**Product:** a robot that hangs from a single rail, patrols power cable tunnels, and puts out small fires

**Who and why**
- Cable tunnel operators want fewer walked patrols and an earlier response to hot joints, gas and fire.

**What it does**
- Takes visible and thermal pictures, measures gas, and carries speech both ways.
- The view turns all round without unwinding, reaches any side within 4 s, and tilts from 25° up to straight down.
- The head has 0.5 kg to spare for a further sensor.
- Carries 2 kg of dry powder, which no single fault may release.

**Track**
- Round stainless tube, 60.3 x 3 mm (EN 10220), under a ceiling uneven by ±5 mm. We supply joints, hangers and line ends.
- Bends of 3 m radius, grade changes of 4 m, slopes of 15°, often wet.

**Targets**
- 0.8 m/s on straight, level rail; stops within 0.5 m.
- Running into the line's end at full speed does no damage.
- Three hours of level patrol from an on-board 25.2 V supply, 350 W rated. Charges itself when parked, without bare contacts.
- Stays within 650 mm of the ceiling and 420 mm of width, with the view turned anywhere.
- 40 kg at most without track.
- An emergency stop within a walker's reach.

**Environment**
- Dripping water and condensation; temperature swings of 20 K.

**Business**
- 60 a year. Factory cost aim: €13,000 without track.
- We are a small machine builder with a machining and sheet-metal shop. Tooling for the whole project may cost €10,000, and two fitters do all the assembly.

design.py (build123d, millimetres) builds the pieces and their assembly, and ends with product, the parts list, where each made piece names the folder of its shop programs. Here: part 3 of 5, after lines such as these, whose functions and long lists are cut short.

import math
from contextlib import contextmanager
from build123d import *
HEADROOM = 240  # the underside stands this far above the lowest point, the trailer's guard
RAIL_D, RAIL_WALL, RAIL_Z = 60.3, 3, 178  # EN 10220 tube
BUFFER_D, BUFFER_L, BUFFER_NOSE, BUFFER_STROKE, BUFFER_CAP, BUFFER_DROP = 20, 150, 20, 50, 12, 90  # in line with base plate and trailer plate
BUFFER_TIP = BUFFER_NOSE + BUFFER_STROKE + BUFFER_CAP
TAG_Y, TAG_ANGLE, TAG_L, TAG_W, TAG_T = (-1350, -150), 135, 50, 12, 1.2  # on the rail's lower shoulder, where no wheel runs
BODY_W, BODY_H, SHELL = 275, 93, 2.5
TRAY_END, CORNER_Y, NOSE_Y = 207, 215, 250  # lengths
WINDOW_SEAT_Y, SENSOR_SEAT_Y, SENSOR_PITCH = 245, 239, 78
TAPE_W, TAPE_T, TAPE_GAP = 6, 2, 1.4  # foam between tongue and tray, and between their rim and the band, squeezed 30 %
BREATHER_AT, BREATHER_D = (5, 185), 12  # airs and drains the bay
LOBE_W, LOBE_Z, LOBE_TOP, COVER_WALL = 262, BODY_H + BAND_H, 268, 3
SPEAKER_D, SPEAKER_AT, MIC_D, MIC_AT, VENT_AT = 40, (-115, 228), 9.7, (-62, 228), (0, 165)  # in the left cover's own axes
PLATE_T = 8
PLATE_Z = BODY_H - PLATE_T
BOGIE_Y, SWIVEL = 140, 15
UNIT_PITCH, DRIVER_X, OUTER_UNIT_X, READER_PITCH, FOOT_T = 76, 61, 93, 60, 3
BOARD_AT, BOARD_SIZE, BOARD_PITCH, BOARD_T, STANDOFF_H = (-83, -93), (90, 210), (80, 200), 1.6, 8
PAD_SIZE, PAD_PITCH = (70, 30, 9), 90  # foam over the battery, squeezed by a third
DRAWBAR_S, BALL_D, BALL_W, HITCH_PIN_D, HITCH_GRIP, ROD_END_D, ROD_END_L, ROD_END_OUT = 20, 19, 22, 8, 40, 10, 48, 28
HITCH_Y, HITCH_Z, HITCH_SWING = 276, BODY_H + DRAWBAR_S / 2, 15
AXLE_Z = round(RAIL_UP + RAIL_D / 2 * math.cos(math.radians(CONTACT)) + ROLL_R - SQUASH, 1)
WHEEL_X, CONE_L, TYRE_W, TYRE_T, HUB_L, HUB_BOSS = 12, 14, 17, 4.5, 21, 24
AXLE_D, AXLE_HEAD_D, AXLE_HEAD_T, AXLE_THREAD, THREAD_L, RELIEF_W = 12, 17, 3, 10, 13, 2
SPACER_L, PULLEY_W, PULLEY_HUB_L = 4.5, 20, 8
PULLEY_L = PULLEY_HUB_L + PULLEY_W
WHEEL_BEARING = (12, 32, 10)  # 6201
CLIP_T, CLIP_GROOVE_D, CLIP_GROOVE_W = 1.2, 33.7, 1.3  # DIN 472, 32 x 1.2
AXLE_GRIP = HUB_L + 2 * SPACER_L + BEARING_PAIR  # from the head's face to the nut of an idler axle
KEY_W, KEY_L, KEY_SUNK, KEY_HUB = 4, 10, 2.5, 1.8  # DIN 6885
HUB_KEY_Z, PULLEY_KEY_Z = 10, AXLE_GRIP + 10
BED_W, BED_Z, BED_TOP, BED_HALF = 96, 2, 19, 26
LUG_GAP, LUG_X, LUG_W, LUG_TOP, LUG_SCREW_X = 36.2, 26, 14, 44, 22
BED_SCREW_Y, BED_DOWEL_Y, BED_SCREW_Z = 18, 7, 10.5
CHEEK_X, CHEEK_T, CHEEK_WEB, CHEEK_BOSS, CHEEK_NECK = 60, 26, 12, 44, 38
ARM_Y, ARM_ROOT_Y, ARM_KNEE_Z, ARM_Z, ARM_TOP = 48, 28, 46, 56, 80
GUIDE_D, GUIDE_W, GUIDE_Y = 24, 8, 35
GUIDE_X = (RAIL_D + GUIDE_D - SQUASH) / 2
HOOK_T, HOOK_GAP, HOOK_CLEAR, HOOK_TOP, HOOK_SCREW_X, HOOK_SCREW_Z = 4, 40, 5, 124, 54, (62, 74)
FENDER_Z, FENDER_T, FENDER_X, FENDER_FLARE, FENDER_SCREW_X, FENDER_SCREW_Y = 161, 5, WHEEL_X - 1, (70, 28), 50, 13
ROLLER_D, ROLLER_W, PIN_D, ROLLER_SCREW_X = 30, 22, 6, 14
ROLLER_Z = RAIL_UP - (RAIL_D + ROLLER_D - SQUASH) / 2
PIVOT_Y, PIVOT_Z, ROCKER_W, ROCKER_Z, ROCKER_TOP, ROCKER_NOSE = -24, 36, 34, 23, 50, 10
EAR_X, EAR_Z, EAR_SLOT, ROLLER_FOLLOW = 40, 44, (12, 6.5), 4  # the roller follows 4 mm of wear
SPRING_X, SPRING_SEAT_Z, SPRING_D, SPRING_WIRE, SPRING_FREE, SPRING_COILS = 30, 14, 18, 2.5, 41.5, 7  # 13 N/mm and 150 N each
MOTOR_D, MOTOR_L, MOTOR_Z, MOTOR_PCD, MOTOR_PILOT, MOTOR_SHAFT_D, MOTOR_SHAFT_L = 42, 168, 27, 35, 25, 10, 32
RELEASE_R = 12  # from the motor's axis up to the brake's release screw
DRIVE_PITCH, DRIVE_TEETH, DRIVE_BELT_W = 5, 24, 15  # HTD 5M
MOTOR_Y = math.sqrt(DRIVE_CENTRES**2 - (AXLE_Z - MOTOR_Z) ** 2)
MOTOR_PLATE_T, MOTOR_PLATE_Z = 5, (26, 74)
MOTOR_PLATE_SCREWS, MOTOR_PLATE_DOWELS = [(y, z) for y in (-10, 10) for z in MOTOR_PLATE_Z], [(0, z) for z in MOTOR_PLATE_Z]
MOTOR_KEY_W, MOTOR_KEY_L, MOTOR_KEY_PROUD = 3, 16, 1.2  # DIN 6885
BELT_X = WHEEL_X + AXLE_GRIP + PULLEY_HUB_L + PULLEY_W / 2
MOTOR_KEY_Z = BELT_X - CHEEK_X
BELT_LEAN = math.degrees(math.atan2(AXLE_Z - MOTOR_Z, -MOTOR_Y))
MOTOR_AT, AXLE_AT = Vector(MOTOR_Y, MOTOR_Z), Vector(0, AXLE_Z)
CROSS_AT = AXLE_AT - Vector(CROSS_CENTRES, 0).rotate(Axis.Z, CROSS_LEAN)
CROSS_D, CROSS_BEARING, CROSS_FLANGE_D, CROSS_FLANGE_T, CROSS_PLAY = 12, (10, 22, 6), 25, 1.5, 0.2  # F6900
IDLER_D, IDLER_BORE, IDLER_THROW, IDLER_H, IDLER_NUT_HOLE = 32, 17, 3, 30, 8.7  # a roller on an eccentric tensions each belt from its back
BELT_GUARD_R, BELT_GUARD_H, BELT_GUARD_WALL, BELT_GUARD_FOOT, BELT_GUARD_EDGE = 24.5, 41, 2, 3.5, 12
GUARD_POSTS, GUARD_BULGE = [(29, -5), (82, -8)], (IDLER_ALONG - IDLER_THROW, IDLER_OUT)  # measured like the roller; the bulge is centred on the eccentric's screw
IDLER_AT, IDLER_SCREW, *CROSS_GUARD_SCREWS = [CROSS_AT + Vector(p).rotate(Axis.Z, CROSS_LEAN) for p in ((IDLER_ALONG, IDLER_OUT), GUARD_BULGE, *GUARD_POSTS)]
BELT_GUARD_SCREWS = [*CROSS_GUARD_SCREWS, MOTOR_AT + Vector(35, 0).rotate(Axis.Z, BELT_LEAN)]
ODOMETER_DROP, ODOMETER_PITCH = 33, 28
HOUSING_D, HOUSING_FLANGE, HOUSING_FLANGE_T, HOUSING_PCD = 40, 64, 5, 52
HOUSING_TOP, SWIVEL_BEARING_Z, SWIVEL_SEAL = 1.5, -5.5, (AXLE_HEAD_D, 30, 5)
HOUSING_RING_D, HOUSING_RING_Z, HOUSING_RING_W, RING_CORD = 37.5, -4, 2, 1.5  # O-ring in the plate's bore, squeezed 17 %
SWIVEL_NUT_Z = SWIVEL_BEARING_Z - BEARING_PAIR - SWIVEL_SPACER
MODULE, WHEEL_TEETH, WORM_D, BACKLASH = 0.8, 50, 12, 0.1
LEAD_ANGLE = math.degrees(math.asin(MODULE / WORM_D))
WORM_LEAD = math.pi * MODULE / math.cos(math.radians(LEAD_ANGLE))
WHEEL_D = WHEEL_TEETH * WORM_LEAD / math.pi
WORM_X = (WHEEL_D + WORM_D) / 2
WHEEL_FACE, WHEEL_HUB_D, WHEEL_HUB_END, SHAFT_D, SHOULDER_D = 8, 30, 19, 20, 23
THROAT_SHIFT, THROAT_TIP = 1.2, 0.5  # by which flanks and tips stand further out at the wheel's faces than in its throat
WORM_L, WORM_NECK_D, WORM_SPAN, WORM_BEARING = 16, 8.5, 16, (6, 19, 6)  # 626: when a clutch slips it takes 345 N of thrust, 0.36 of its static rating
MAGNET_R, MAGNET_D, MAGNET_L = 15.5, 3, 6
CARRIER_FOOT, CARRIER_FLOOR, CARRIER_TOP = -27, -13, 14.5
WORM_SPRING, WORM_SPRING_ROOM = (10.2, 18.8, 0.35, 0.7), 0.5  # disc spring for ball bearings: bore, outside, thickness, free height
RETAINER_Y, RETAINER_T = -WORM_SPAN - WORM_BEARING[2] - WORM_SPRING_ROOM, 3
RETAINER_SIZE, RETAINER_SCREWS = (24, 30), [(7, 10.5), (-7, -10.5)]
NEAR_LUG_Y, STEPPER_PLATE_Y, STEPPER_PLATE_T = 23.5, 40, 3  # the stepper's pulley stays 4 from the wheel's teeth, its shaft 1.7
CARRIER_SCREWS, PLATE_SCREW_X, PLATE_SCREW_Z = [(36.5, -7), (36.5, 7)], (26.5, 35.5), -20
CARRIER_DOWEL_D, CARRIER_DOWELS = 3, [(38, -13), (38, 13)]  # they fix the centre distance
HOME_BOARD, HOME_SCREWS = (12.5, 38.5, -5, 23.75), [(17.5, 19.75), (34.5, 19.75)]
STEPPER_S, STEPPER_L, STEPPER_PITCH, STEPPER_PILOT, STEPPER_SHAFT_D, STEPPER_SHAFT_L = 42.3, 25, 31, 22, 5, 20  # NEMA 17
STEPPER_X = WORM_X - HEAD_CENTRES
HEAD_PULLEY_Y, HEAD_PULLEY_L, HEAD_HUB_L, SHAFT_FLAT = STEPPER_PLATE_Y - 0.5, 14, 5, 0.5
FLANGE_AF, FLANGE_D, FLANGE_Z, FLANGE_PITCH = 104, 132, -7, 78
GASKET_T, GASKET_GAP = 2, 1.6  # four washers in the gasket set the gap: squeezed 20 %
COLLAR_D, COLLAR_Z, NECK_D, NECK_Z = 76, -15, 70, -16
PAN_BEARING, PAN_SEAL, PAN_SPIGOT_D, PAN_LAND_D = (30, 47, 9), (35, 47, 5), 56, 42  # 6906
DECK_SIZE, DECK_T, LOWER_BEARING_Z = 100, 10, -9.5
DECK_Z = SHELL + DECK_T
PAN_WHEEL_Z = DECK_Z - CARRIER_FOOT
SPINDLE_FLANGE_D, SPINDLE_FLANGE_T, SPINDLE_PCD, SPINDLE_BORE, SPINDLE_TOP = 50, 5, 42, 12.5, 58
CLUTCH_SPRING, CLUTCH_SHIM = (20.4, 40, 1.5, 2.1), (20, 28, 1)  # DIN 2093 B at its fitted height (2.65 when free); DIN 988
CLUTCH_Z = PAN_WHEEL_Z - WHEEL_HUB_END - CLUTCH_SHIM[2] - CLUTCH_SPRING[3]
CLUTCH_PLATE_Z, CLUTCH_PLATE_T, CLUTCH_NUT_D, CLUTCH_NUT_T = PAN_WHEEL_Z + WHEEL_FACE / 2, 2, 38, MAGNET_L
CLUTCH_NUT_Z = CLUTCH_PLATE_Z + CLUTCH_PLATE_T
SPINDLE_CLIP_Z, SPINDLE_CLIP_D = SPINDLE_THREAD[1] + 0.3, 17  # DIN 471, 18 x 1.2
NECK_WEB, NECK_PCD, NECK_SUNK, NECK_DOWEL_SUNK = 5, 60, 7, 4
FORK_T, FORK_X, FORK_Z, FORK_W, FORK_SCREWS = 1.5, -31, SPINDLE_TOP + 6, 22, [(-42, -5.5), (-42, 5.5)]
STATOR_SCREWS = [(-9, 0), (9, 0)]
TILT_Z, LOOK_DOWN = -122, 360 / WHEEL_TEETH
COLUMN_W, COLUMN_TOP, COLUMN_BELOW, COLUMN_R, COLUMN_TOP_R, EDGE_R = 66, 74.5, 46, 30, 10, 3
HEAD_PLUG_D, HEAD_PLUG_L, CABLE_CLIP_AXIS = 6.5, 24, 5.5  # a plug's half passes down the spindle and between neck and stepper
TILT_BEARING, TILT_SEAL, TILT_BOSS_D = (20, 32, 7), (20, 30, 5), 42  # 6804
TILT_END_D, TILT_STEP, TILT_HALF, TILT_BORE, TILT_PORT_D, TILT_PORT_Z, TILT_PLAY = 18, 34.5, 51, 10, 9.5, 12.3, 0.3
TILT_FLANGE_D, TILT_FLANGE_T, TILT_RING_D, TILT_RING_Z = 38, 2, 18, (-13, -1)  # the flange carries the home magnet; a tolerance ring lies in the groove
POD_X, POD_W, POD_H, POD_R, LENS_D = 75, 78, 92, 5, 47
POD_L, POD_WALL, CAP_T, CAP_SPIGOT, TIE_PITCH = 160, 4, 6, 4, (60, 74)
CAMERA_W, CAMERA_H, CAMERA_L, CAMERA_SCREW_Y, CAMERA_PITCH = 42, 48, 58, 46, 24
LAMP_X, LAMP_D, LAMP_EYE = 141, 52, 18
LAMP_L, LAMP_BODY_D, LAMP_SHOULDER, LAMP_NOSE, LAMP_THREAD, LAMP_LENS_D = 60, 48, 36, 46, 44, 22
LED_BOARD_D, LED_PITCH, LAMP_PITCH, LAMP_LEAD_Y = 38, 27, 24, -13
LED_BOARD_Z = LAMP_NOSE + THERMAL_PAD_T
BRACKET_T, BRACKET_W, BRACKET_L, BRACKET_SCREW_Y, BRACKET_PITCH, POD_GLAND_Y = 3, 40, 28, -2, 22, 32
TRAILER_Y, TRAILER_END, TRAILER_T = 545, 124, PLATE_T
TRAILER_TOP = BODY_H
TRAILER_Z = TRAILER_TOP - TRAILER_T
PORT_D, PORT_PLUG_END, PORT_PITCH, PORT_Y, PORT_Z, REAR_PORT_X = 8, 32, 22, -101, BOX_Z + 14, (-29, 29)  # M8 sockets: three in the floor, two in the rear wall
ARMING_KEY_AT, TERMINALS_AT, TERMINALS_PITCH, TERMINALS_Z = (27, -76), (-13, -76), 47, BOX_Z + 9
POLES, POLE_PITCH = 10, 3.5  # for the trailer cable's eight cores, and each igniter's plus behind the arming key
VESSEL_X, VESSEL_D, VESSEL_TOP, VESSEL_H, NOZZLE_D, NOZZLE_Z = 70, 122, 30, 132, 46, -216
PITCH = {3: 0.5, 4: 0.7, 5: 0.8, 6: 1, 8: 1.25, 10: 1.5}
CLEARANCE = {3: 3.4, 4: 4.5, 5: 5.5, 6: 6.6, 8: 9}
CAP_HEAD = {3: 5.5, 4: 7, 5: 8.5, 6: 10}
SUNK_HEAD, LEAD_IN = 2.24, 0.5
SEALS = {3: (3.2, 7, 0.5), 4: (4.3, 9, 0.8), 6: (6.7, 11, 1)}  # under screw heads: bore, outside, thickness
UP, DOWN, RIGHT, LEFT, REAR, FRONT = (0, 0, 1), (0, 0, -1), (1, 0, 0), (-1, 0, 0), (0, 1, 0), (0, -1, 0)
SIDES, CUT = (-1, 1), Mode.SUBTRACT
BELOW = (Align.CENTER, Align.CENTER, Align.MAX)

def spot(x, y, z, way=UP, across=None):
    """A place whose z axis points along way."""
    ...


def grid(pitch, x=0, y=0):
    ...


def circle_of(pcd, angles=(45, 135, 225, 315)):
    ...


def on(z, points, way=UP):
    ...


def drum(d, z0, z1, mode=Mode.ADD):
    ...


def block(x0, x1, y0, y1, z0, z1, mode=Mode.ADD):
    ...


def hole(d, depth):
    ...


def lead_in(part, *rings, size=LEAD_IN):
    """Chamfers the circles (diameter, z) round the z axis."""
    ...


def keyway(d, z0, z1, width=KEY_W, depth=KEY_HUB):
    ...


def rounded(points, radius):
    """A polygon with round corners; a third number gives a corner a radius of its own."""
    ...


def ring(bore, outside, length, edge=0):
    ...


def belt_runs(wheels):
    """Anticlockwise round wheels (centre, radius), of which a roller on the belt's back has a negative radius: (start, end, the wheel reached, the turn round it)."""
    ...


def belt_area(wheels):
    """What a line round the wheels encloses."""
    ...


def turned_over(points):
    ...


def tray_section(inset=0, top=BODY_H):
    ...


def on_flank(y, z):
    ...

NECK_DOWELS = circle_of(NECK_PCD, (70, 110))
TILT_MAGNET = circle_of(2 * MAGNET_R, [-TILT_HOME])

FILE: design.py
# ---------------------------------------------------------------- bought parts, to their catalogue sizes
def hexagon(across_flats, z0, z1, mode=Mode.ADD):
    extrude(Plane.XY.offset(z0) * rounded(circle_of(across_flats / math.cos(math.radians(30)), range(0, 360, 60)), 0), z1 - z0, mode=mode)


def screw_shape(kind, d, length):
    with BuildPart() as screw:
        drum(d, -length, 0)
        lead_in(screw, (d, -length), size=0.12 * d)
        top = {"Cap": d, "Button": 0.55 * d}.get(kind, 0)
        if kind == "Cap":
            drum(CAP_HEAD[d], 0, top)
            lead_in(screw, (CAP_HEAD[d], top), size=0.09 * d)
        elif kind == "Button":
            revolve(Plane.XZ * rounded([(0, 0), (0.95 * d, 0), (0.95 * d, 0.1 * d), (0.7 * d, 0.45 * d, 0.5 * d), (0.36 * d, top), (0, top)], 0), Axis.Z)
        elif kind == "Countersunk":
            Cone(d / 2, SUNK_HEAD * d / 2, (SUNK_HEAD - 1) * d / 2, align=BELOW)
        hexagon({"Cap": 0.8, "Set": 0.5}.get(kind, 0.62) * d, top - 0.4 * d, top, CUT)
    return screw.part


def nut_shape(d, across_flats, height, dome=0):
    with BuildPart() as nut:
        hexagon(across_flats, 0, height)
        if dome:
            drum(across_flats - 0.3, height, dome)
            fillet(nut.edges().group_by(Axis.Z)[-1], across_flats / 2 - 0.4)
        drum(d, 0, 0.6 * dome or height, CUT)
    return nut.part


def lock_nut(d, across_flats, hexagon_h, height):
    with BuildPart() as nut:
        hexagon(across_flats, 0, hexagon_h)
        drum(across_flats - 1, 0, height)
        lead_in(nut, (across_flats - 1, height), size=0.11 * d)
        drum(d, 0, height, CUT)
    return nut.part


def pin_shape(d, length):
    with BuildPart() as pin:
        drum(d, 0, length)
        lead_in(pin, (d, 0), (d, length), size=0.1 * d)
    return pin.part


def stack(*steps, bore=0):
    """A round part from its steps (diameter, from, to)."""
    with BuildPart() as part:
        for step in steps:
            drum(*step)
        if bore:
            drum(bore, min(s[1] for s in steps), max(s[2] for s in steps), CUT)
    return part.part


def bearing_inner(bore, outside, width):
    return ring(bore, bore + 0.32 * (outside - bore), width, 0.3)

def bearing_outer(bore, outside, width):
    with BuildPart() as outer:
        drum(outside, 0, width)
        lead_in(outer, (outside, 0), (outside, width), size=0.3)
        drum(bore + 0.32 * (outside - bore) + 0.6, 0, width, CUT)
    return outer.part


def lip_seal(bore, outside, width):
    """Its closed side lies on z = 0."""
    r, big = bore / 2, outside / 2
    section = [(r + 1, 0), (big - 0.3, 0), (big, 0.5), (big, width), (big - 1.3, width), (big - 1.3, 1.4), (r + 2, 1.4), (r + 2, width - 0.4), (r + 1, width - 0.4), (r, 0.72 * width), (r + 1, 1.4)]
    with BuildPart() as seal:
        revolve(Plane.XZ * rounded(section, 0), Axis.Z)
    return seal.part


def make_circlip():
    with BuildPart() as clip:
        drum(CLIP_GROOVE_D, 0, CLIP_T)
        with Locations((0.7, 0, 0)):
            drum(CLIP_GROOVE_D - 5.4, 0, CLIP_T, CUT)
        block(0, CLIP_GROOVE_D, -4, 4, 0, CLIP_T, CUT)
    return clip.part


def disc_spring(bore, outside, t, height):
    """Its rim stands on z = 0."""
    with BuildPart() as disc:
        revolve(Plane.XZ * rounded([(outside / 2, 0), (outside / 2, t), (bore / 2, height), (bore / 2, height - t)], 0), Axis.Z)
    return disc.part


def make_battery_pad():
    with BuildPart() as pad:
        Box(*PAD_SIZE, align=BELOW)
    return pad.part


def make_foam_tape():
    """As it lies round the tongue of a nose, before the tray squeezes it. Its ends run on up the base plate's edge to the rim gasket."""
    lap = SHELL + TAPE_GAP
    with BuildPart() as tape:
        extrude(Pos(0, 1 - TRAY_END, 0) * (tray_section(lap - TAPE_T) - tray_section(lap)), TAPE_W, dir=REAR)
    return tape.part


def key_shape(width, length):
    with BuildPart() as key:
        with BuildSketch():
            SlotOverall(length, width)
        extrude(amount=width)
    return key.part


def o_ring(bore):
    with BuildPart() as part:
        Torus((bore + RING_CORD) / 2, RING_CORD / 2)
    return part.part


def make_shaft_circlip():
    with BuildPart() as clip:
        with Locations((-0.5, 0, 0)):
            drum(SPINDLE_CLIP_D + 3.8, 0, CLIP_T)
        block(0, SPINDLE_CLIP_D / 2 + 2.4, -5.8, 5.8, 0, CLIP_T)
        drum(SPINDLE_CLIP_D, 0, CLIP_T, CUT)
        block(0, SPINDLE_CLIP_D, -1.8, 1.8, 0, CLIP_T, CUT)
    return clip.part


def make_tolerance_ring():
    """A split band of spring steel; its waves are squeezed between shaft and wheel."""
    z0, z1 = TILT_RING_Z[0] + 0.1, TILT_RING_Z[1] - 0.1
    with BuildPart() as band:
        with BuildSketch(Plane.XY.offset(z0 + 1.5)):
            with PolarLocations(SHAFT_D / 2 - 0.8, 18, start_angle=10):
                Circle(0.8)
        extrude(amount=z1 - z0 - 3)
        drum(TILT_RING_D + 0.8, z0, z1)
        drum(TILT_RING_D, z0, z1, CUT)
        block(0, SHAFT_D, -0.5, 0.5, z0, z1, CUT)
    return band.part


def worm_wheel_section(shift=0, tip=0):
    """Involute teeth with a gap on the x axis; toward the faces they stand further out."""
    pitch_r, pressure = WHEEL_D / 2, math.atan(math.tan(math.radians(20)) / math.cos(math.radians(LEAD_ANGLE)))
    root, top = pitch_r - 1.25 * MODULE + shift, pitch_r + MODULE + tip
    radii, thickness = (root, (root + top) / 2, top), WORM_LEAD / 2 - BACKLASH + 2 * shift * math.tan(pressure)

    def flank(tooth, side):
        leans = [math.acos(pitch_r * math.cos(pressure) / r) for r in radii]
        halves = [thickness / WHEEL_D + math.tan(pressure) - pressure - math.tan(a) + a for a in leans]
        turns = [(tooth + 0.5) * math.tau / WHEEL_TEETH + side * h for h in halves]
        return [(r * math.cos(a), r * math.sin(a)) for r, a in zip(radii, turns)]

    with BuildSketch() as teeth:
        with BuildLine():
            for k in range(WHEEL_TEETH):
                rise, fall = flank(k, -1), flank(k, 1)
                ThreePointArc(*rise)
                Line(rise[-1], fall[-1])
                ThreePointArc(*fall[::-1])
                Line(fall[0], flank(k + 1, -1)[0])
        make_face()
    return teeth.face()


def make_worm_wheel():
    """Throated: its right-hand teeth wrap the worm, and bear along a line."""
    twist = math.degrees(WHEEL_FACE * math.tan(math.radians(LEAD_ANGLE)) / WHEEL_D)
    throat, face = worm_wheel_section(), worm_wheel_section(THROAT_SHIFT, THROAT_TIP)
    lower, upper = [Location((0, 0, s * WHEEL_FACE / 2), s * twist) * face for s in SIDES]
    with BuildPart() as wheel:
        loft([lower, throat, upper])
        drum(WHEEL_HUB_D, 1 - WHEEL_HUB_END, 0)
        drum(SHOULDER_D, -WHEEL_HUB_END, 0)
        drum(SHAFT_D, -WHEEL_HUB_END, WHEEL_FACE / 2, CUT)
        lead_in(wheel, (SHAFT_D, -WHEEL_HUB_END), (SHAFT_D, WHEEL_FACE / 2))
    return wheel.part


def pulley(pitch, teeth, bore, hub_d, hub_l, length, set_screw=0, key=None):
    """Hub end on z = 0; a groove and the set screw lie toward +x, a keyway toward -x. Without a hub, the set screw sits in that groove."""
    tip, flange = teeth * pitch / math.pi - 0.25 * pitch, 0.3 * pitch
    with BuildPart() as wheel:
        with BuildSketch(Plane.XY.offset(hub_l)):
            Circle(tip / 2)
            with PolarLocations(tip / 2, teeth):
                Rectangle(0.84 * pitch, 0.62 * pitch, mode=CUT)
        extrude(amount=length - hub_l)
        if hub_l:
            drum(hub_d, 0, hub_l)
        for z in (hub_l, length - flange):
            drum(round(tip + pitch + 1), z, z + flange)
        drum(bore, 0, length, CUT)
        if set_screw:
            with Locations(spot(tip, 0, (hub_l or length) / 2, RIGHT)):
                hole(set_screw, tip)
        if key:
            keyway(bore, 0, length, *key)
    return wheel.part


def toothed_belt(pitch, first, second, centres, teeth, width):
    """Round a pulley of first teeth at the origin and one of second teeth at +x."""
    r1, r2 = first * pitch / math.tau, second * pitch / math.tau
    lean = math.asin((r1 - r2) / centres)
    arc1, run, arc2 = r1 * (math.pi / 2 + lean), centres * math.cos(lean), r2 * (math.pi / 2 - lean)

    def point(s, out):  # s along the upper half from the far side of the first pulley
        if s < arc1:
            return -(r1 + out) * math.cos(s / r1), (r1 + out) * math.sin(s / r1)
        if s < arc1 + run:
            return (r1 + out) * math.sin(lean) + (s - arc1) * math.cos(lean), (r1 + out) * math.cos(lean) - (s - arc1) * math.sin(lean)
        turn = (arc1 + run + arc2 - s) / r2
        return centres + (r2 + out) * math.cos(turn), (r2 + out) * math.sin(turn)

    step, land, crest, back = 2 * (arc1 + run + arc2) / teeth, -0.11 * pitch, -0.48 * pitch, 0.21 * pitch
    upper = [point((k + u) * step, h) for k in range(teeth // 2) for u, h in ((0.2, crest), (0.28, land), (0.72, land), (0.8, crest))]
    a, b = point(arc1, back), point(arc1 + run, back)
    with BuildPart() as belt:
        with BuildSketch():
            with BuildLine():
                Line(a, b)
                ThreePointArc(b, (centres + r2 + back, 0), (b[0], -b[1]))
                Line((b[0], -b[1]), (a[0], -a[1]))
                ThreePointArc((a[0], -a[1]), (-r1 - back, 0), a)
            make_face()
            Polygon(*[(x, -y) for x, y in upper], *upper[::-1], align=None, mode=CUT)
        extrude(amount=width / 2, both=True)
    return belt.part


def drive_belt(pulleys):
    """Round like pulleys, each of which has a groove along the line from motor to wheel, and under the tensioner's roller."""
    r, back = DRIVE_TEETH * DRIVE_PITCH / math.tau, 0.21 * DRIVE_PITCH
    wheels = [*[(centre, r) for centre in pulleys], (IDLER_AT, -IDLER_D / 2 - back)]
    runs = list(belt_runs(wheels))
    length = sum((end - start).length + radius * math.radians(turn) for start, end, (_, radius), turn in runs)
    leaves, teeth = runs[0][0] - pulleys[0], round(length / DRIVE_PITCH)
    first = r * (math.radians(BELT_LEAN) - math.atan2(leaves.Y, leaves.X)) % DRIVE_PITCH

    def point(s, out):  # s along the pitch line, from where it leaves the first pulley
        for start, end, (centre, radius), turn in runs:
            way, run, arc = (end - start).normalized(), (end - start).length, radius * math.radians(turn)
            normal = way.rotate(Axis.Z, -90) * out
            if s <= run:
                return start + way * s + normal
            if s <= run + arc + 1e-6:
                return centre + (end + normal - centre).rotate(Axis.Z, turn * (s - run) / arc)
            s -= run + arc

    tooth = ((0.2, -0.48), (0.28, -0.11), (0.72, -0.11), (0.8, -0.48))
    inside = [point((first + (k + u) * length / teeth) % length, h * DRIVE_PITCH) for k in range(teeth) for u, h in tooth]
    with BuildPart() as belt:
        with BuildSketch():
            add(belt_area([(centre, radius + back) for centre, radius in wheels]))
            Polygon(*inside, align=None, mode=CUT)
        extrude(amount=DRIVE_BELT_W / 2, both=True)
    return belt.part


def make_tensioner_eccentric():
    """About the roller's axis: a spanner turns it round its screw, which then clamps it."""
    with BuildPart() as eccentric:
        drum(IDLER_BORE, 0, IDLER_H)
        hexagon(IDLER_BORE + 2, IDLER_H - 4.5, IDLER_H)
        with on(IDLER_H, [(-IDLER_THROW, 0)]):
            hole(6.2, IDLER_H)
    return eccentric.part


def make_tensioner_roller():
    middle = BELT_X - CHEEK_X - MOTOR_PLATE_T
    return stack((IDLER_D, middle - PULLEY_W / 2, middle + PULLEY_W / 2), bore=IDLER_BORE + 0.1)


def make_stepper_shaft():
    with BuildPart() as shaft:
        drum(STEPPER_SHAFT_D, -5, STEPPER_SHAFT_L)
        block(STEPPER_SHAFT_D / 2 - SHAFT_FLAT, STEPPER_SHAFT_D, -STEPPER_SHAFT_D, STEPPER_SHAFT_D, 3, STEPPER_SHAFT_L, CUT)
    return shaft.part


def make_gearmotor_shaft():
    """With the key that it is sold with."""
    with BuildPart() as shaft:
        drum(MOTOR_SHAFT_D, -5, MOTOR_SHAFT_L)
        with BuildSketch(Plane((0, 0, MOTOR_KEY_Z), x_dir=UP, z_dir=LEFT)):
            SlotOverall(MOTOR_KEY_L, MOTOR_KEY_W)
        extrude(amount=MOTOR_SHAFT_D / 2 + MOTOR_KEY_PROUD)
    return shaft.part


def make_gearmotor():
    with BuildPart() as motor:
        drum(MOTOR_D - 3, -MOTOR_L, 0)
        for front, length in ((0, 39), (-40, 99), (-140, 28)):  # gearhead, motor and brake
            drum(MOTOR_D, front - length, front)
        drum(MOTOR_PILOT, 0, 2)
        drum(MOTOR_SHAFT_D + 0.2, -5.2, 2, CUT)
        with on(0, circle_of(MOTOR_PCD)):
            hole(4, 8)
        with on(-MOTOR_L, [(0, RELEASE_R)], DOWN):  # the screw that lifts the brake by hand
            hole(9, 1)
            hole(4, 4)
    return motor.part


def make_flanged_outer():
    with BuildPart() as outer:
        add(bearing_outer(*CROSS_BEARING))
        add(ring(CROSS_BEARING[1] - 2, CROSS_FLANGE_D, CROSS_FLANGE_T))
    return outer.part


def make_stepper():
    with BuildPart() as motor:
        block(-STEPPER_S / 2, STEPPER_S / 2, -STEPPER_S / 2, STEPPER_S / 2, -STEPPER_L, 0)
        chamfer(motor.edges().filter_by(Axis.Z), 4.5)
        drum(STEPPER_PILOT, 0, 2)
        drum(STEPPER_SHAFT_D + 0.2, -5.2, 2, CUT)
        block(-8, 8, 0, STEPPER_S / 2 + 4, 10 - STEPPER_L, 17 - STEPPER_L)  # socket
        with on(0, grid((STEPPER_PITCH, STEPPER_PITCH))):
            hole(3, 4.5)
    return motor.part


def stud(head_d, head_h, d, length, bore=0):
    """A hexagon on z = 0 with a thread below it."""
    with BuildPart() as part:
        hexagon(head_d, 0, head_h)
        drum(d, -length, 0)
        if bore:
            drum(bore, head_h - 7.5, head_h, CUT)
    return part.part


def gland(d, length, cable):
    with BuildPart() as part:
        hexagon(d + 3, 0, 3)
        drum(d, -length, 5)
        drum(d + 3, 5, 1.5 * d)
        fillet(part.edges().group_by(Axis.Z)[-1], d / 4)
        drum(cable, -length, 1.5 * d, CUT)
    return part.part


def make_breather():
    """Cross holes under its nut let water off the floor."""
    with BuildPart() as plug:
        add(stud(17, 5, BREATHER_D, 8))
        drum(6, -8, 0, CUT)
        with Locations(spot(0, 0, -SHELL, RIGHT)):
            drum(2, -BREATHER_D / 2, BREATHER_D / 2, CUT)
        drum(10, 4, 5, CUT)
    return plug.part


def make_breather_nut():
    """Castellated on its seat."""
    with BuildPart() as nut:
        add(nut_shape(BREATHER_D, 17, 5))
        block(-17, 17, -1.5, 1.5, 0, 1.5, CUT)
    return nut.part


def make_ball_lock_pin():
    with BuildPart() as pin:
        add(stack((HITCH_PIN_D, -HITCH_GRIP - 8, 0), (12, 0, 2.5), (22, 2.5, 17.5), (8, 17.5, 21.5)))
        lead_in(pin, (HITCH_PIN_D, -HITCH_GRIP - 8), (22, 2.5), (22, 17.5), size=1.2)
        with Locations(*[(s * 3.25, 0, -HITCH_GRIP - 1.5) for s in SIDES]):
            Sphere(1.5)
    return pin.part


def make_rod_end():
    """The stud lies along z, the bore along x."""
    with BuildPart() as eye:
        drum(ROD_END_D, 0, ROD_END_L)
        lead_in(eye, (ROD_END_D, ROD_END_L), size=1)
        with Locations(spot(0, 0, 0, RIGHT)):
            drum(28, -5.25, 5.25)
        Sphere(BALL_D / 2 + 0.03, rotation=(0, 90, 0), mode=CUT)
    return eye.part


def make_rod_end_ball():
    """Its long necks let it tilt far."""
    with BuildPart() as ball:
        Sphere(BALL_D / 2, rotation=(0, 90, 0))
        with Locations(spot(0, 0, 0, RIGHT)):
            drum(11, -BALL_W / 2, BALL_W / 2)
            drum(HITCH_PIN_D + 0.05, -BALL_W / 2, BALL_W / 2, CUT)
    return ball.part


def make_buffer():
    with BuildPart() as body:
        drum(BUFFER_D, BUFFER_NOSE - BUFFER_L, BUFFER_NOSE)
        lead_in(body, (BUFFER_D, BUFFER_NOSE - BUFFER_L), (BUFFER_D, BUFFER_NOSE), size=1)
        drum(6.1, -BUFFER_STROKE - 1, BUFFER_NOSE, CUT)
    return body.part


def make_buffer_rod():
    return stack((6, 0, BUFFER_TIP), (BUFFER_CAP, BUFFER_TIP - BUFFER_CAP, BUFFER_TIP))


def make_rail_tag():
    """As it lies on the rail, toward +y."""
    with BuildPart() as tag:
        drum(RAIL_D + 2 * TAG_T, -TAG_L / 2, TAG_L / 2)
        drum(RAIL_D, -TAG_L / 2, TAG_L / 2, CUT)
        block(-TAG_W / 2, TAG_W / 2, 0, RAIL_D, -TAG_L, TAG_L, Mode.INTERSECT)
    return tag.part


def shoulder_screw(d, length, thread_d, thread_l, head_d, head_h):
    """Its shoulder seats on z = 0."""
    top = length + head_h
    with BuildPart() as screw:
        add(stack((thread_d, -thread_l, 0), (d, 0, length), (head_d, length, top)))
        lead_in(screw, (thread_d, -thread_l), (head_d, top))
        hexagon(d / 2, top - 2.5, top, CUT)
    return screw.part


def make_guide_stud():
    with BuildPart() as part:
        add(stack((6, -10, 0), (12, 0, 0.9), (10, 0, GUIDE_W + 2), (12, GUIDE_W + 1.1, GUIDE_W + 3)))
        hexagon(4, GUIDE_W, GUIDE_W + 3, CUT)
    return part.part


def cased_unit(width, height, pitch, across=0, fins=0):
    """An electronic unit on a foot that takes screws at both ends."""
    with BuildPart() as unit:
        block(-width / 2, width / 2, 6 - pitch / 2, pitch / 2 - 6, 0, height)
        fillet(unit.edges().filter_by(Axis.Z), 3)
        block(-width / 2, width / 2, -pitch / 2 - 5, pitch / 2 + 5, 0, FOOT_T)
        for k in range(fins):
            x = (k - (fins - 1) / 2) * (width - 8) / fins
            block(x - 1.2, x + 1.2, -pitch, pitch, height - 7, height, CUT)
        with on(FOOT_T, set(grid((across, pitch)))):
            hole(CLEARANCE[4], FOOT_T)
    return unit.part


def make_obstacle_sensor():
    with BuildPart() as sensor:
        block(-SENSOR_PITCH / 2 - 4, SENSOR_PITCH / 2 + 4, -16, 16, 0, FOOT_T)
        block(-31, 31, -16, 16, 0, 18)
        with on(0, [(-13, 0), (13, 0)], DOWN):
            hole(17, 2)
        with on(FOOT_T, [(s * SENSOR_PITCH / 2, 0) for s in SIDES]):
            hole(CLEARANCE[3], FOOT_T)
    return sensor.part


def make_odometer_ring():
    with BuildPart() as part:
        add(stack((32, 0, 10), (22, 10, PULLEY_L), bore=AXLE_D))
        keyway(AXLE_D, 0, PULLEY_L)
    return part.part


def make_odometer_reader():
    with BuildPart() as reader:
        block(-18, 18, -16.5, 8, 0, 12)
        with on(12, [(s * ODOMETER_PITCH / 2, 0) for s in SIDES]):
            hole(CLEARANCE[3], 12)
    return reader.part


def brick(x, y, z, r=3):
    with BuildPart() as part:
        block(-x / 2, x / 2, -y / 2, y / 2, 0, z)
        fillet(part.edges(), r)
    return part.part


def camera(barrel_d, barrel_l):
    """In the sled's axes."""
    with BuildPart() as unit:
        block(-CAMERA_W / 2, CAMERA_W / 2, barrel_l, CAMERA_L + 3, -CAMERA_H / 2, CAMERA_H / 2)
        with Locations(spot(0, 3, 0, REAR)):
            drum(barrel_d, 0, barrel_l)
            drum(barrel_d - 7, 0, 2, CUT)
            drum(barrel_d - 18, 0, 5, CUT)
        with on(-CAMERA_H / 2, [(s * CAMERA_PITCH / 2, CAMERA_SCREW_Y) for s in SIDES], DOWN):
            hole(3, 6)
    return unit.part


def make_stop_button():
    with BuildPart() as button:
        add(stack((15, -30, 0), (16, -10, 0), (20, 0, 4), (12, 4, 9), (24, 9, 20)))
        fillet(button.edges().group_by(Axis.Z)[-1], 6)
    return button.part


def make_key_switch():
    return stack((15, -24, 0), (16, -10, 0), (19, 0, 3))


def make_slip_ring_stator():
    with BuildPart() as stator:
        drum(7, 1.7, 10)
        with BuildSketch(Plane.XY.offset(1.7)):
            SlotOverall(26, 10)
        extrude(amount=FORK_Z - SPINDLE_TOP - 1.7)
        with on(FORK_Z - SPINDLE_TOP, STATOR_SCREWS):
            hole(3, 5)
    return stator.part


def make_cable_clip():
    """Round the z axis; its foot lies toward -y, its mouth toward +y."""
    with BuildPart() as clip:
        drum(HEAD_PLUG_D + 2, -4, 4)
        block(-6, 6, -CABLE_CLIP_AXIS, 1.6 - CABLE_CLIP_AXIS, -9, 9)
        drum(HEAD_PLUG_D, -4, 4, CUT)
        block(0.4 - HEAD_PLUG_D / 2, HEAD_PLUG_D / 2 - 0.4, 0, HEAD_PLUG_D, -4, 4, CUT)
    return clip.part


def make_port_socket():
    """Its flange lies on the outside of the wall."""
    with BuildPart() as socket:
        add(stud(11, 2.5, PORT_D, 8))
        drum(PORT_D, 0, 9)
    return socket.part


def make_port_plug():
    with BuildPart() as plug:
        add(stack((10, 3, 24), (6, 24, PORT_PLUG_END)))
        drum(PORT_D, 3, 9, CUT)
    return plug.part


def make_terminals():
    with BuildPart() as strip:
        block(-20, 20, -10, 10, 0, 17)
        block(-TERMINALS_PITCH / 2 - 3.5, TERMINALS_PITCH / 2 + 3.5, -5, 5, 0, FOOT_T)
        with on(FOOT_T, [(s * TERMINALS_PITCH / 2, 0) for s in SIDES]):
            hole(CLEARANCE[3], FOOT_T)
        with Locations(*[spot(0, s * 10, 10, (0, s, 0), RIGHT) for s in SIDES]), GridLocations(POLE_PITCH, 0, POLES, 1):
            hole(2.5, 2)
    return strip.part


def make_vessel():
    with BuildPart() as vessel:
        drum(VESSEL_D, -VESSEL_H, 0)
        fillet(vessel.edges().filter_by(GeomType.CIRCLE), VESSEL_D / 2 - 19)
    return vessel.part


def make_vessel_valve():
    """Filling valve with its gauge, and the M10 stud that the vessel hangs by."""
    height = TRAILER_Z - VESSEL_TOP
    with BuildPart() as valve:
        add(stack((34, 0, 6), (16, 0, height), (24, height - 6, height), (10, height, height + TRAILER_T)))
        hexagon(24, 6, 26)
        with Locations(spot(0, 0, 17, RIGHT)):
            drum(9, 0, 24)
            drum(22, 22, 32)
    return valve.part


def make_discharge_head():
    drop = NOZZLE_Z - VESSEL_TOP + VESSEL_H
    with BuildPart() as head:
        add(stack((34, -26, 0), (20, drop, 0), (NOZZLE_D, drop, drop + 18)))
        fillet(head.edges().group_by(Axis.Z)[0], 6)
        drum(12, drop, drop + 20, CUT)
    return head.part


def thread(d, z0, z1, male=False, pitch=None, at=(0, 0)):
    return {"male": male, "d": d, "pitch": pitch or PITCH[d], "from": [*at, z0], "to": [*at, z1]}


def cross_thread(d, r0, r1, z):
    return {"male": False, "d": d, "pitch": PITCH[d], "from": [r0, 0, z], "to": [r1, 0, z]}


def unit(name, material, finish, grams, *threads, **more):
    return {"bought": name, "material": material, "finish": finish, "grams": grams, **({"threads": list(threads)} if threads else {}), **more}


# ---------------------------------------------------------------- putting it together
PLACES, BODIES, JOINS, SCREWS, STEPS = {}, {"track": []}, [], {}, [[]]
JOINTS, COUPLES, STOPS, SPRINGS = [], [], [], []
SCREW_STANDARD = {"Cap": "ISO4762", "Button": "ISO7380", "Countersunk": "ISO10642", "Set": "ISO4026"}
SEAL_NAME = {3: "Sealing washer", 4: "Large sealing washer", 6: "Bonded seal"}

HUNG = Pos(0, 0, HEADROOM)
FRONT_BOGIE, REAR_BOGIE = HUNG * Pos(0, -BOGIE_Y, BODY_H), HUNG * Pos(0, BOGIE_Y, BODY_H) * Rot(0, 0, 180)
TRAILER = HUNG * Pos(0, TRAILER_Y, 0)
TRAILER_BOGIE, HITCH = TRAILER * Pos(0, 0, TRAILER_TOP) * Rot(0, 0, 180), HUNG * spot(0, HITCH_Y, HITCH_Z, REAR, RIGHT)
PAN_DRIVE, SPINDLE = HUNG * spot(0, 0, PAN_WHEEL_Z, UP, FRONT), HUNG * spot(0, 0, 0, UP, FRONT)
TILT_DRIVE = HUNG * spot(0, 0, TILT_Z, RIGHT, REAR)
TILTED = HUNG * Pos(0, 0, TILT_Z) * Rot(LOOK_DOWN, 0, 0)
CONTROLLER = HUNG * spot(*BOARD_AT, PLATE_Z - STANDOFF_H, DOWN, RIGHT)
ENDS = (HUNG, HUNG * Rot(0, 0, 180))
SPEAKER, MICROPHONE = [ENDS[1] * on_flank(y, z) * spot(0, 0, -COVER_WALL, DOWN) for y, z in (SPEAKER_AT, MIC_AT)]


def point(frame, *xyz):
    return [round(v, 4) for v in (frame * Pos(*xyz)).position]


def heading(frame, way=UP):
    return [round(v, 6) for v in (frame * Pos(*way)).position - frame.position]


def copy(piece, place, body):
    PLACES.setdefault(piece, []).append(place)
    name = f"{piece}-{len(PLACES[piece])}"
    BODIES.setdefault(body, []).append(name)
    return name


def put(names, place, way=UP, travel=60, **how):
    STEPS[-1].append({"put": names, **(how or ({"from": heading(place, way), "travel": travel} if STEPS[-1] else {}))})


def fit(piece, place, body, way=UP, travel=60, join=None, **how):
    """Sets a copy in its place. It comes from way, in its own axes; join is (kind, the copy that it is joined to)."""
    name = copy(piece, place, body)
    put([name], place, way, travel, **how)
    if join:
        JOINS.append([name, join[1], join[0]])
    return name


def fit_pair(first, second, place, way=UP, travel=60, pressed_in=None):
    """The fixed and the moving part of a bought unit, each (piece, body)."""
    names = [copy(piece, place, body) for piece, body in (first, second)]
    put(names, place, way, travel)
    if pressed_in:
        JOINS.append([names[0], pressed_in, "press"])
    return names


def fit_bearing(number, place, outer, inner, way=UP, pressed_in=None):
    return fit_pair((f"Bearing {number} outer", outer), (f"Bearing {number} inner", inner), place, way, 80, pressed_in)


def screws(kind, d, length, frame, places, body):
    piece = f"{kind} screw M{d}x{length}"
    SCREWS[piece] = kind, d, length
    names = [copy(piece, frame * place, body) for place in places]
    for name, place in zip(names, places):
        put([name], frame * place, UP, length + 4)
    return names


def sealed_screws(kind, d, length, frame, places, body):
    """Each with a seal under its head."""
    for place in places:
        fit(SEAL_NAME[d], frame * place, body, travel=15)
    return screws(kind, d, length, frame, [place * Pos(0, 0, SEALS[d][2]) for place in places], body)


def at(z, points, way=UP):
    return [spot(x, y, z, way) for x, y in points]


@contextmanager
def aside(name, frame=HUNG, way=UP, travel=100, **how):
    """What is fitted inside is built on the bench, and then goes in as one."""
    STEPS.append([])
    yield
    steps = STEPS.pop()
    STEPS[-1].append({"group": name, "steps": steps})
    put(["@" + name], frame, way, travel, **how)


def hinge(name, parent, child, frame, **more):
    JOINTS.append({"name": name, "type": "hinge", "on": parent, "moves": child, "at": point(frame, 0, 0, 0), "axis": heading(frame), **more})


def key_place(d, z, sunk=KEY_SUNK):
    return spot(sunk - d / 2, 0, z, LEFT, UP)


def build_wheel_cheek(name, frame, body, side, carries):
    """A cheek with its wheel; the axle's outer end carries a pulley, an odometer ring or only its nut."""
    wheel, toward_motor = name + " wheel", (0, MOTOR_Y, MOTOR_Z - AXLE_Z)
    axle = frame * spot(side * WHEEL_X, 0, AXLE_Z, (side, 0, 0), toward_motor)
    first_bearing = HUB_L + SPACER_L
    cheek = fit("Cheek", frame * spot(side * CHEEK_X, 0, 0, (-side, 0, 0), (0, -side, 0)), body)
    if carries == "Wheel pulley":
        for y, z in MOTOR_PLATE_DOWELS:
            fit("Cheek dowel", frame * spot(side * (CHEEK_X + MOTOR_PLATE_T), y, z, (-side, 0, 0)), body, DOWN, 20, join=("press", cheek))
    for k in (1, 0):
        fit_bearing(6201, axle * Pos(0, 0, first_bearing + k * WHEEL_BEARING[2]), body, wheel, DOWN)
    fit("Circlip", axle * Pos(0, 0, first_bearing - CLIP_T), body, DOWN, 20, join=("snap", cheek))
    with aside(wheel, axle, DOWN):
        hub = fit("Wheel hub", axle, wheel)
        tyre = fit("Tyre", axle, wheel, DOWN, 30, join=("overmould", hub))
        with aside(name + " axle", axle, DOWN):
            fit("Long axle" if carries else "Short axle", axle, wheel)
            fit("Key", axle * key_place(AXLE_D, HUB_KEY_Z), wheel, travel=15)
        fit("Spacer", axle * Pos(0, 0, HUB_L), wheel, travel=70)
    fit("Spacer", axle * Pos(0, 0, AXLE_GRIP - SPACER_L), wheel)
    carried = None
    if carries:
        fit("Key", axle * key_place(AXLE_D, PULLEY_KEY_Z), wheel, travel=20)
        carried = fit(carries, axle * Pos(0, 0, AXLE_GRIP), wheel)
    fit("Axle nut", axle * Pos(0, 0, AXLE_GRIP + (PULLEY_L if carries else 0)), wheel, travel=20)
    hinge(wheel, body, wheel, axle)
    if side > 0 or carries != "Wheel pulley":  # a driven bogie's left wheel follows its belt
        COUPLES.append({"follows": wheel, "drive": "travel", "between": [tyre, "Long rail-1"], "friction": True})
    return carried


def build_pressure_roller(name, frame, body, bed):
    rocker, roller = name + " rocker", name + " roller"
    pivot, axis = frame * spot(0, PIVOT_Y, PIVOT_Z, RIGHT), frame * spot(0, 0, ROLLER_Z, RIGHT)
    seats = [(s * SPRING_X, 0) for s in SIDES]
    for x, y in seats:
        spring = fit("Roller spring", frame * Pos(x, y, SPRING_SEAT_Z), body, travel=30)
        SPRINGS.append({"copy": spring, "from": [body, point(frame, x, y, SPRING_SEAT_Z)], "to": [rocker, point(frame, x, y, EAR_Z)]})
    with aside(rocker, frame):
        arm = fit("Rocker", frame, rocker)
        for s in SIDES:
            fit("Rocker bush", frame * spot(s * ROCKER_W / 2, PIVOT_Y, PIVOT_Z, (s, 0, 0)), rocker, travel=20, join=("press", arm))
        _, tyre = fit_pair(("Roller sleeve", rocker), ("Roller tyre", roller), axis, heading(axis.inverse() * frame))
        fit("Roller pin", axis * Pos(0, 0, -16), rocker)
        screws("Set", 3, 5, frame, [spot(ROLLER_SCREW_X, PIN_D / 2 + 5, ROLLER_Z, REAR)], rocker)
    fit("Pivot pin", pivot * Pos(0, 0, -25), body)
    screws("Set", 3, 5, frame, [Pos(LUG_SCREW_X, PIVOT_Y, LUG_TOP)], body)
    for x, y in seats:  # shoulder screws guide the springs, and keep the rocker down when the bogie is off the rail
        fit("Spring guide", frame * Pos(x, y, SPRING_SEAT_Z), body, travel=55)
    nose = Vector(ROCKER_NOSE - PIVOT_Y, PIVOT_Z - ROCKER_Z)
    drop = round(math.degrees(math.asin((PIVOT_Z - BED_TOP) / nose.length) - math.atan2(nose.Y, nose.X)), 2)
    hinge(rocker, body, rocker, pivot, range=[-drop, 0])
    STOPS.extend([{"joint": rocker, "at": -drop, "between": [arm, bed]}, {"joint": rocker, "at": 0, "between": [tyre, "Long rail-1"]}])
    hinge(roller, rocker, roller, axis)


def build_travel_drive(name, frame, body, wheel_pulleys):
    """One belt runs from the motor over the right wheel and the cross shaft, a second from that shaft to the left wheel. Each has a tensioner of its own."""
    rotor, cross, toward_wheel = name + " motor", name + " cross shaft", (0, -MOTOR_Y, AXLE_Z - MOTOR_Z)
    face, outside, from_cross = frame * spot(CHEEK_X, MOTOR_Y, MOTOR_Z, RIGHT, REAR), CHEEK_X + MOTOR_PLATE_T, (0, -CROSS_AT.X, AXLE_Z - CROSS_AT.Y)

    def along(side, x, centre=CROSS_AT, outward=1):
        return frame * spot(side * x, centre.X, centre.Y, (side * outward, 0, 0), toward_wheel)

    def fit_pulley(side, centre, turning):
        hub = along(side, BELT_X + PULLEY_W / 2, centre, -1)
        fitted = fit("Motor pulley", hub, turning, DOWN, 40)
        screws("Set", 4, 10, hub, [spot(MOTOR_SHAFT_D / 2 + 10, 0, PULLEY_W / 2, RIGHT)], turning)
        return fitted

    def fit_plate(piece, side, x):
        plate = fit(piece, frame * spot(x, 0, 0, RIGHT, REAR), body)
        fit("Tensioner nut", along(side, CHEEK_X, IDLER_SCREW, -1), body, travel=15, join=("press", plate))
        fit_bearing("F6900", along(side, CHEEK_X - CROSS_FLANGE_T), body, cross, DOWN)

    def fit_tensioner(side, roller):
        place = frame * spot(side * outside, IDLER_AT.X, IDLER_AT.Y, (side, 0, 0), from_cross)
        fit_pair(("Tensioner eccentric", body), ("Tensioner roller", roller), place, travel=40)
        screws("Cap", 6, 40, place, [Pos(-IDLER_THROW, 0, IDLER_H)], body)
        hinge(roller, body, roller, place)

    with aside(name + " cross plate", frame, LEFT):
        fit_plate("Cross plate", -1, -outside)
    screws("Button", 5, 16, frame, [spot(-outside, y, z, LEFT) for y, z in MOTOR_PLATE_SCREWS], body)
    fit("Cross shaft", along(1, 0), cross, travel=190)
    with aside(rotor, frame, RIGHT, 270):
        fit_plate("Motor plate", 1, CHEEK_X)
        put([copy("Gearmotor", face, body), copy("Gearmotor shaft", along(1, CHEEK_X, MOTOR_AT), rotor)], face, DOWN)
        screws("Button", 4, 10, face, at(MOTOR_PLATE_T, circle_of(MOTOR_PCD)), body)
    screws("Button", 5, 16, frame, [spot(outside, y, z, RIGHT) for y, z in MOTOR_PLATE_SCREWS], body)
    motor_pulley, cross_pulleys, belts = fit_pulley(1, MOTOR_AT, rotor), {}, {}
    for s, belt in ((1, "Drive belt"), (-1, "Cross belt")):
        fit("Small key", along(s, CHEEK_X) * key_place(MOTOR_SHAFT_D, MOTOR_KEY_Z, MOTOR_KEY_W - MOTOR_KEY_PROUD), cross, travel=15)
        cross_pulleys[s] = fit_pulley(s, CROSS_AT, cross)
        belts[s] = fit(belt, frame * spot(s * BELT_X, 0, 0, RIGHT, REAR), body, in_place="wound")  # endless: it goes on together with the pulleys
        fit_tensioner(s, f"{name} {belt.lower()} roller")
    for piece, place, posts in (("Belt guard", spot(outside, 0, 0, RIGHT, REAR), [(p.X, p.Y) for p in BELT_GUARD_SCREWS]),
                                ("Cross guard", spot(-outside, CROSS_AT.X, CROSS_AT.Y, LEFT, from_cross), turned_over(GUARD_POSTS))):
        fit(piece, frame * place, body, travel=40)
        screws("Cap", 3, 8, frame * place, at(BELT_GUARD_FOOT, posts), body)
    hinge(rotor, body, rotor, face)
    hinge(cross, body, cross, along(1, 0))
    COUPLES.extend([{"follows": rotor, "drive": name + " right wheel", "between": [motor_pulley, wheel_pulleys[1]], "belt": belts[1]},
                    {"follows": cross, "drive": name + " right wheel", "between": [cross_pulleys[1], wheel_pulleys[1]], "belt": belts[1]},
                    {"follows": name + " left wheel", "drive": cross, "between": [wheel_pulleys[-1], cross_pulleys[-1]], "belt": belts[-1]}])

def build_bogie(name, frame, body, driven):
    """The trailer's bogie has no motor; it carries the odometer, on a wheel that neither spins nor skids."""
    bed, pin, carried = fit("Bed", frame, body), frame * spot(0, 0, BED_TOP, DOWN, RIGHT), {}
    with aside(name + " swivel pin", frame, UP, 70):
        fit("Swivel pin", pin, body)
        fit("Key", pin * key_place(AXLE_D, HUB_KEY_Z), body, travel=15)
    fit("Swivel sleeve", frame * Pos(0, 0, SWIVEL_BEARING_Z), body, DOWN)
    build_pressure_roller(name, frame, body, bed)
    for s, role in ((-1, "left"), (1, "right")):
        for k in SIDES:  # m6 in H7 is only a light drive fit; the blind holes keep the dowels in
            fit("Cheek dowel", frame * spot(s * (BED_W / 2 - 6), k * BED_DOWEL_Y, BED_SCREW_Z, (s, 0, 0)), body, travel=20, join=("press", bed))
        with aside(f"{name} {role} cheek", frame, (s, 0, 0)):
            carried[s] = build_wheel_cheek(f"{name} {role}", frame, body, s, "Wheel pulley" if driven else "Odometer ring" if s < 0 else None)
        screws("Cap", 6, 16, frame, [spot(s * (CHEEK_X - 6.5), k * BED_SCREW_Y, BED_SCREW_Z, (s, 0, 0)) for k in SIDES], body)
        for k in SIDES:
            guide, place = f"{name} {role} guide {1 + (k > 0)}", frame * Pos(s * GUIDE_X, k * GUIDE_Y, ARM_TOP)
            fit_pair(("Guide stud", body), ("Guide tyre", guide), place, travel=100)
            hinge(guide, body, guide, place)
        fit("Hook", frame * spot(0, -ARM_Y - (HOOK_T if s < 0 else 0), 0, (0, -s, 0), (s, 0, 0)), body, (0, 0, s), 30)
        screws("Cap", 4, 12, frame, [spot(s * HOOK_SCREW_X, -ARM_Y - HOOK_T, z, FRONT) for z in HOOK_SCREW_Z], body)
        fender = frame * spot(0, 0, FENDER_Z, UP, (0, -s, 0))
        fit("Fender", fender, body, travel=30)
        screws("Button", 4, 12, fender, at(FENDER_T, [(k * FENDER_SCREW_Y, FENDER_SCREW_X) for k in SIDES]), body)
    if driven:
        build_travel_drive(name, frame, body, carried)
    else:
        reader = frame * spot(-CHEEK_X, 0, AXLE_Z - ODOMETER_DROP, LEFT, REAR)
        fit("Odometer reader", reader, body, travel=40)
        screws("Cap", 3, 20, reader, at(12, [(s * ODOMETER_PITCH / 2, 0) for s in SIDES]), body)


def build_swivel(name, frame, plate, driven=True):
    """A sealed housing in the plate, and the bogie on it."""
    bogie = name + " bogie"
    with aside(name + " swivel", frame, DOWN):
        housing = fit("Swivel housing", frame, plate)
        fit_bearing(6201, frame * Pos(0, 0, SWIVEL_BEARING_Z - WHEEL_BEARING[2]), plate, bogie, DOWN)
        for spacer, body in (("Outer spacer", plate), ("Inner spacer", bogie)):
            fit(spacer, frame * Pos(0, 0, SWIVEL_NUT_Z + WHEEL_BEARING[2]), body, DOWN)
        fit_bearing(6201, frame * Pos(0, 0, SWIVEL_NUT_Z), plate, bogie, DOWN)
        fit("Circlip", frame * Pos(0, 0, SWIVEL_NUT_Z - CLIP_T), plate, DOWN, 20, join=("snap", housing))
        fit("Swivel seal", frame * spot(0, 0, HOUSING_TOP, DOWN), plate, DOWN, 20, join=("press", housing))
        fit("Swivel O-ring", frame * Pos(0, 0, HOUSING_RING_Z), plate, travel=20)
    screws("Cap", 4, 12, frame, at(-PLATE_T - HOUSING_FLANGE_T, circle_of(HOUSING_PCD), DOWN), plate)
    with aside(bogie, frame, UP, 220):
        build_bogie(name, frame, bogie, driven)
    fit("Swivel nut", frame * spot(0, 0, SWIVEL_NUT_Z, DOWN), bogie, travel=20)


def build_pan_clutch():
    """The pan wheel is not keyed: 1900 N clamp it between shim and plate. It carries the drive's peak 1.5 times over, and slips at 6 N m if a lamp is knocked."""
    fit("Thrust collar", HUNG * Pos(0, 0, DECK_Z), "column")
    fit("Clutch spring", HUNG * Pos(0, 0, CLUTCH_Z), "column")
    fit("Clutch shim", HUNG * Pos(0, 0, CLUTCH_Z + CLUTCH_SPRING[3]), "column")
    wheel, nut = fit("Worm wheel", PAN_DRIVE, "column"), SPINDLE * Pos(0, 0, CLUTCH_NUT_Z)
    fit("Clutch plate", SPINDLE * Pos(0, 0, CLUTCH_PLATE_Z), "column")
    with aside("clutch nut"):
        carrier = fit("Clutch nut", nut, "column")
        fit("Home magnet", nut * Pos(MAGNET_R, 0, 0), "column", travel=15, join=("glue", carrier))
    fit("Clutch lock screw", nut * spot(-SHAFT_D / 2 - 8, 0, CLUTCH_NUT_T / 2, LEFT), "column", travel=12)
    fit("Shaft circlip", SPINDLE * Pos(0, 0, SPINDLE_CLIP_Z), "column", travel=15, join=("snap", "Pan spindle-1"))
    return wheel


def build_worm_drive(name, frame, body, wheel, dowels_in=None):
    """Carrier, worm, belt and stepper, which slide into mesh with the wheel as one."""
    worm_body, rotor, stepper_y = name + " worm", name + " motor", STEPPER_PLATE_Y + STEPPER_PLATE_T
    axis, face = frame * spot(WORM_X, 0, 0, REAR, RIGHT), frame * spot(STEPPER_X, stepper_y, 0, FRONT, UP)
    with aside(name + " drive", path=[heading(frame, (2.2, 0, 0)), heading(frame, (0, 0, 110))]):
        carrier = fit("Worm carrier", frame, body)
        fit_bearing(626, axis * Pos(0, 0, WORM_SPAN), body, worm_body, DOWN, carrier)
        worm = fit("Worm", axis, worm_body, DOWN, 70)
        _, far = fit_bearing(626, axis * Pos(0, 0, -WORM_SPAN - WORM_BEARING[2]), body, worm_body, DOWN)
        JOINS.append([far, worm, "press"])  # a light push fit on the ground journal, which the disc spring holds against its shoulder
        retainer = frame * spot(WORM_X, RETAINER_Y, 0, FRONT, RIGHT)
        fit("Worm spring", retainer * Pos(0, 0, -WORM_SPRING_ROOM), body, travel=15)
        fit("Worm retainer", retainer, body, travel=15)
        screws("Button", 3, 8, retainer, at(RETAINER_T, RETAINER_SCREWS), body)
        hubs = [frame * spot(x, HEAD_PULLEY_Y, 0, FRONT, UP) for x in (WORM_X, STEPPER_X)]
        grubs = [spot(d / 2 - SHAFT_FLAT + 4, 0, HEAD_HUB_L / 2, RIGHT) for d in (WORM_BEARING[0], STEPPER_SHAFT_D)]
        large = fit("Worm pulley", hubs[0], worm_body, DOWN, 30)
        screws("Set", 3, 4, hubs[0], grubs[:1], worm_body)
        with aside(rotor, frame, REAR, 40):
            fit("Stepper plate", frame * spot(0, stepper_y, 0, FRONT, RIGHT), body)
            fit_pair(("Stepper", body), ("Stepper shaft", rotor), face, DOWN, 30)
            screws("Button", 3, 6, face, at(STEPPER_PLATE_T, grid((STEPPER_PITCH, STEPPER_PITCH))), body)
            small = fit("Stepper pulley", hubs[1], rotor, travel=30)
            screws("Set", 3, 4, hubs[1], grubs[1:], rotor)
        belt = fit("Head belt", frame * spot(STEPPER_X, HEAD_PULLEY_Y - (HEAD_HUB_L + HEAD_PULLEY_L) / 2, 0, REAR, RIGHT), body, in_place="wound")  # endless: slipped on while the stepper is loose
        screws("Cap", 3, 8, frame, [spot(x, stepper_y, PLATE_SCREW_Z, REAR) for x in PLATE_SCREW_X], body)
    for place in at(CARRIER_FLOOR - 20, CARRIER_DOWELS):  # the tilt's lie level and are pressed into the column; the pan's, a light drive fit, stand upright over the tray's floor
        fit("Carrier dowel", frame * place, body, join=("press", dowels_in or carrier))
    screws("Cap", 4, 20, frame, at(CARRIER_FLOOR, CARRIER_SCREWS), body)
    fit("Home board", frame * spot(0, 0, CARRIER_TOP + BOARD_T, DOWN, RIGHT), body, DOWN, 50)
    screws("Button", 3, 5, frame, at(CARRIER_TOP + BOARD_T, HOME_SCREWS), body)
    hinge(worm_body, body, worm_body, axis)
    hinge(rotor, body, rotor, frame * spot(STEPPER_X, 0, 0, REAR))
    COUPLES.append({"follows": worm_body, "drive": name, "ratio": -WHEEL_TEETH, "between": [worm, wheel]})
    COUPLES.append({"follows": rotor, "drive": worm_body, "between": [small, large], "belt": belt})


def fit_tilt_bearing(side, wall):
    flank = TILT_DRIVE * spot(0, 0, side * WHEEL_HUB_END, (0, 0, -side))
    fit("Tilt seal", flank * Pos(0, 0, -TILT_BEARING[2] - TILT_SEAL[2] - 0.5), "column", travel=80, join=("press", wall))
    fit_bearing(6804, flank * Pos(0, 0, -TILT_BEARING[2]), "column", "pods", pressed_in=wall)


def build_column():
    """Its cover stays off until the head is wired."""
    shaft = TILT_DRIVE * Rot(0, 0, LOOK_DOWN)
    column = fit("Column", TILT_DRIVE, "column")
    fit_tilt_bearing(-1, column)
    with aside("tilt shaft", shaft, UP, 110):
        tube = fit("Tilt shaft", shaft, "pods")
        fit("Cable bush", shaft * spot(-SHOULDER_D / 2, 0, TILT_PORT_Z, LEFT), "pods", travel=15, join=("press", tube))
        fit("Home magnet", shaft * Pos(*TILT_MAGNET[0], WHEEL_FACE / 2 + 0.5), "pods", travel=15, join=("glue", tube))
        band = fit("Tolerance ring", shaft, "pods", DOWN, join=("snap", tube))  # it slips at 6 N m if a pod is knocked; magnet and stops are on the shaft's side of it
        wheel = fit("Worm wheel", shaft, "pods", DOWN, 70, join=("press", band))
    build_worm_drive("tilt", TILT_DRIVE, "column", wheel, dowels_in=column)
    with aside("neck"):
        fit("Neck", HUNG, "column")
        for x, y in NECK_DOWELS:
            fit("Neck dowel", HUNG * Pos(x, y, TILT_Z + COLUMN_TOP - NECK_DOWEL_SUNK), "column", DOWN, 15)
        fit("Pan spindle", SPINDLE, "column")
        screws("Cap", 3, 10, HUNG, at(NECK_Z - SPINDLE_FLANGE_T - NECK_WEB, circle_of(SPINDLE_PCD), DOWN), "column")
    screws("Cap", 4, 30, HUNG, at(NECK_Z - NECK_SUNK, circle_of(NECK_PCD)), "column")
    with aside("pan housing"):
        housing = fit("Pan housing", HUNG, "body")
        fit_bearing(6906, HUNG * Pos(0, 0, DECK_Z - PAN_BEARING[2]), "body", "column", UP, housing)
        fit("Bearing spacer", HUNG * Pos(0, 0, LOWER_BEARING_Z + PAN_BEARING[2]), "column", DOWN, 30)
        fit_bearing(6906, HUNG * Pos(0, 0, LOWER_BEARING_Z), "body", "column", DOWN, housing)
        fit("Pan seal", HUNG * Pos(0, 0, COLLAR_Z), "body", DOWN, 20, join=("press", housing))
    wheel = build_pan_clutch()
    fit("Flange gasket", HUNG * Pos(0, 0, -GASKET_GAP), "body", travel=70)
    for x, y in grid((FLANGE_PITCH, FLANGE_PITCH)):
        fit("Flange washer", HUNG * Pos(x, y, -GASKET_GAP), "body", travel=15)
    return wheel


def build_lamp(flank):
    back = LAMP_L - POD_L / 2
    lamp = flank * spot(LAMP_X - POD_X, back, 0, FRONT, UP)
    fit("Lamp body", lamp, "pods")
    fit("Thermal pad", lamp * Pos(0, 0, LAMP_NOSE), "pods", travel=15)
    fit("Lamp board", lamp * Pos(0, 0, LED_BOARD_Z), "pods", travel=15)
    screws("Button", 3, 6, lamp, at(LED_BOARD_Z + BOARD_T, [(s * LED_PITCH / 2, 0) for s in SIDES]), "pods")
    fit("Lamp O-ring", lamp * Pos(0, 0, LAMP_SHOULDER + 1.25), "pods", travel=25)
    with aside(f"lamp bezel {len(PLACES['Lamp body'])}", lamp, UP, 30):
        bezel = fit("Lamp bezel", lamp, "pods")
        fit("Lamp lens", lamp * Pos(0, 0, LAMP_L - 7), "pods", DOWN, 30, join=("glue", bezel))
    fit("Lamp bracket", flank, "pods", REAR, 20)
    screws("Button", 4, 10, lamp, at(-BRACKET_T, [(s * LAMP_PITCH / 2, 0) for s in SIDES], DOWN), "pods")
    return lamp * spot(0, LAMP_LEAD_Y, 0, DOWN)


def pod_frames(side):
    """The pod's own axes, and the same turned so that +x points outboard."""
    pod = TILTED * Pos(side * POD_X, 0, 0)
    return pod, pod * Rot(0, 0 if side > 0 else 180, 0)
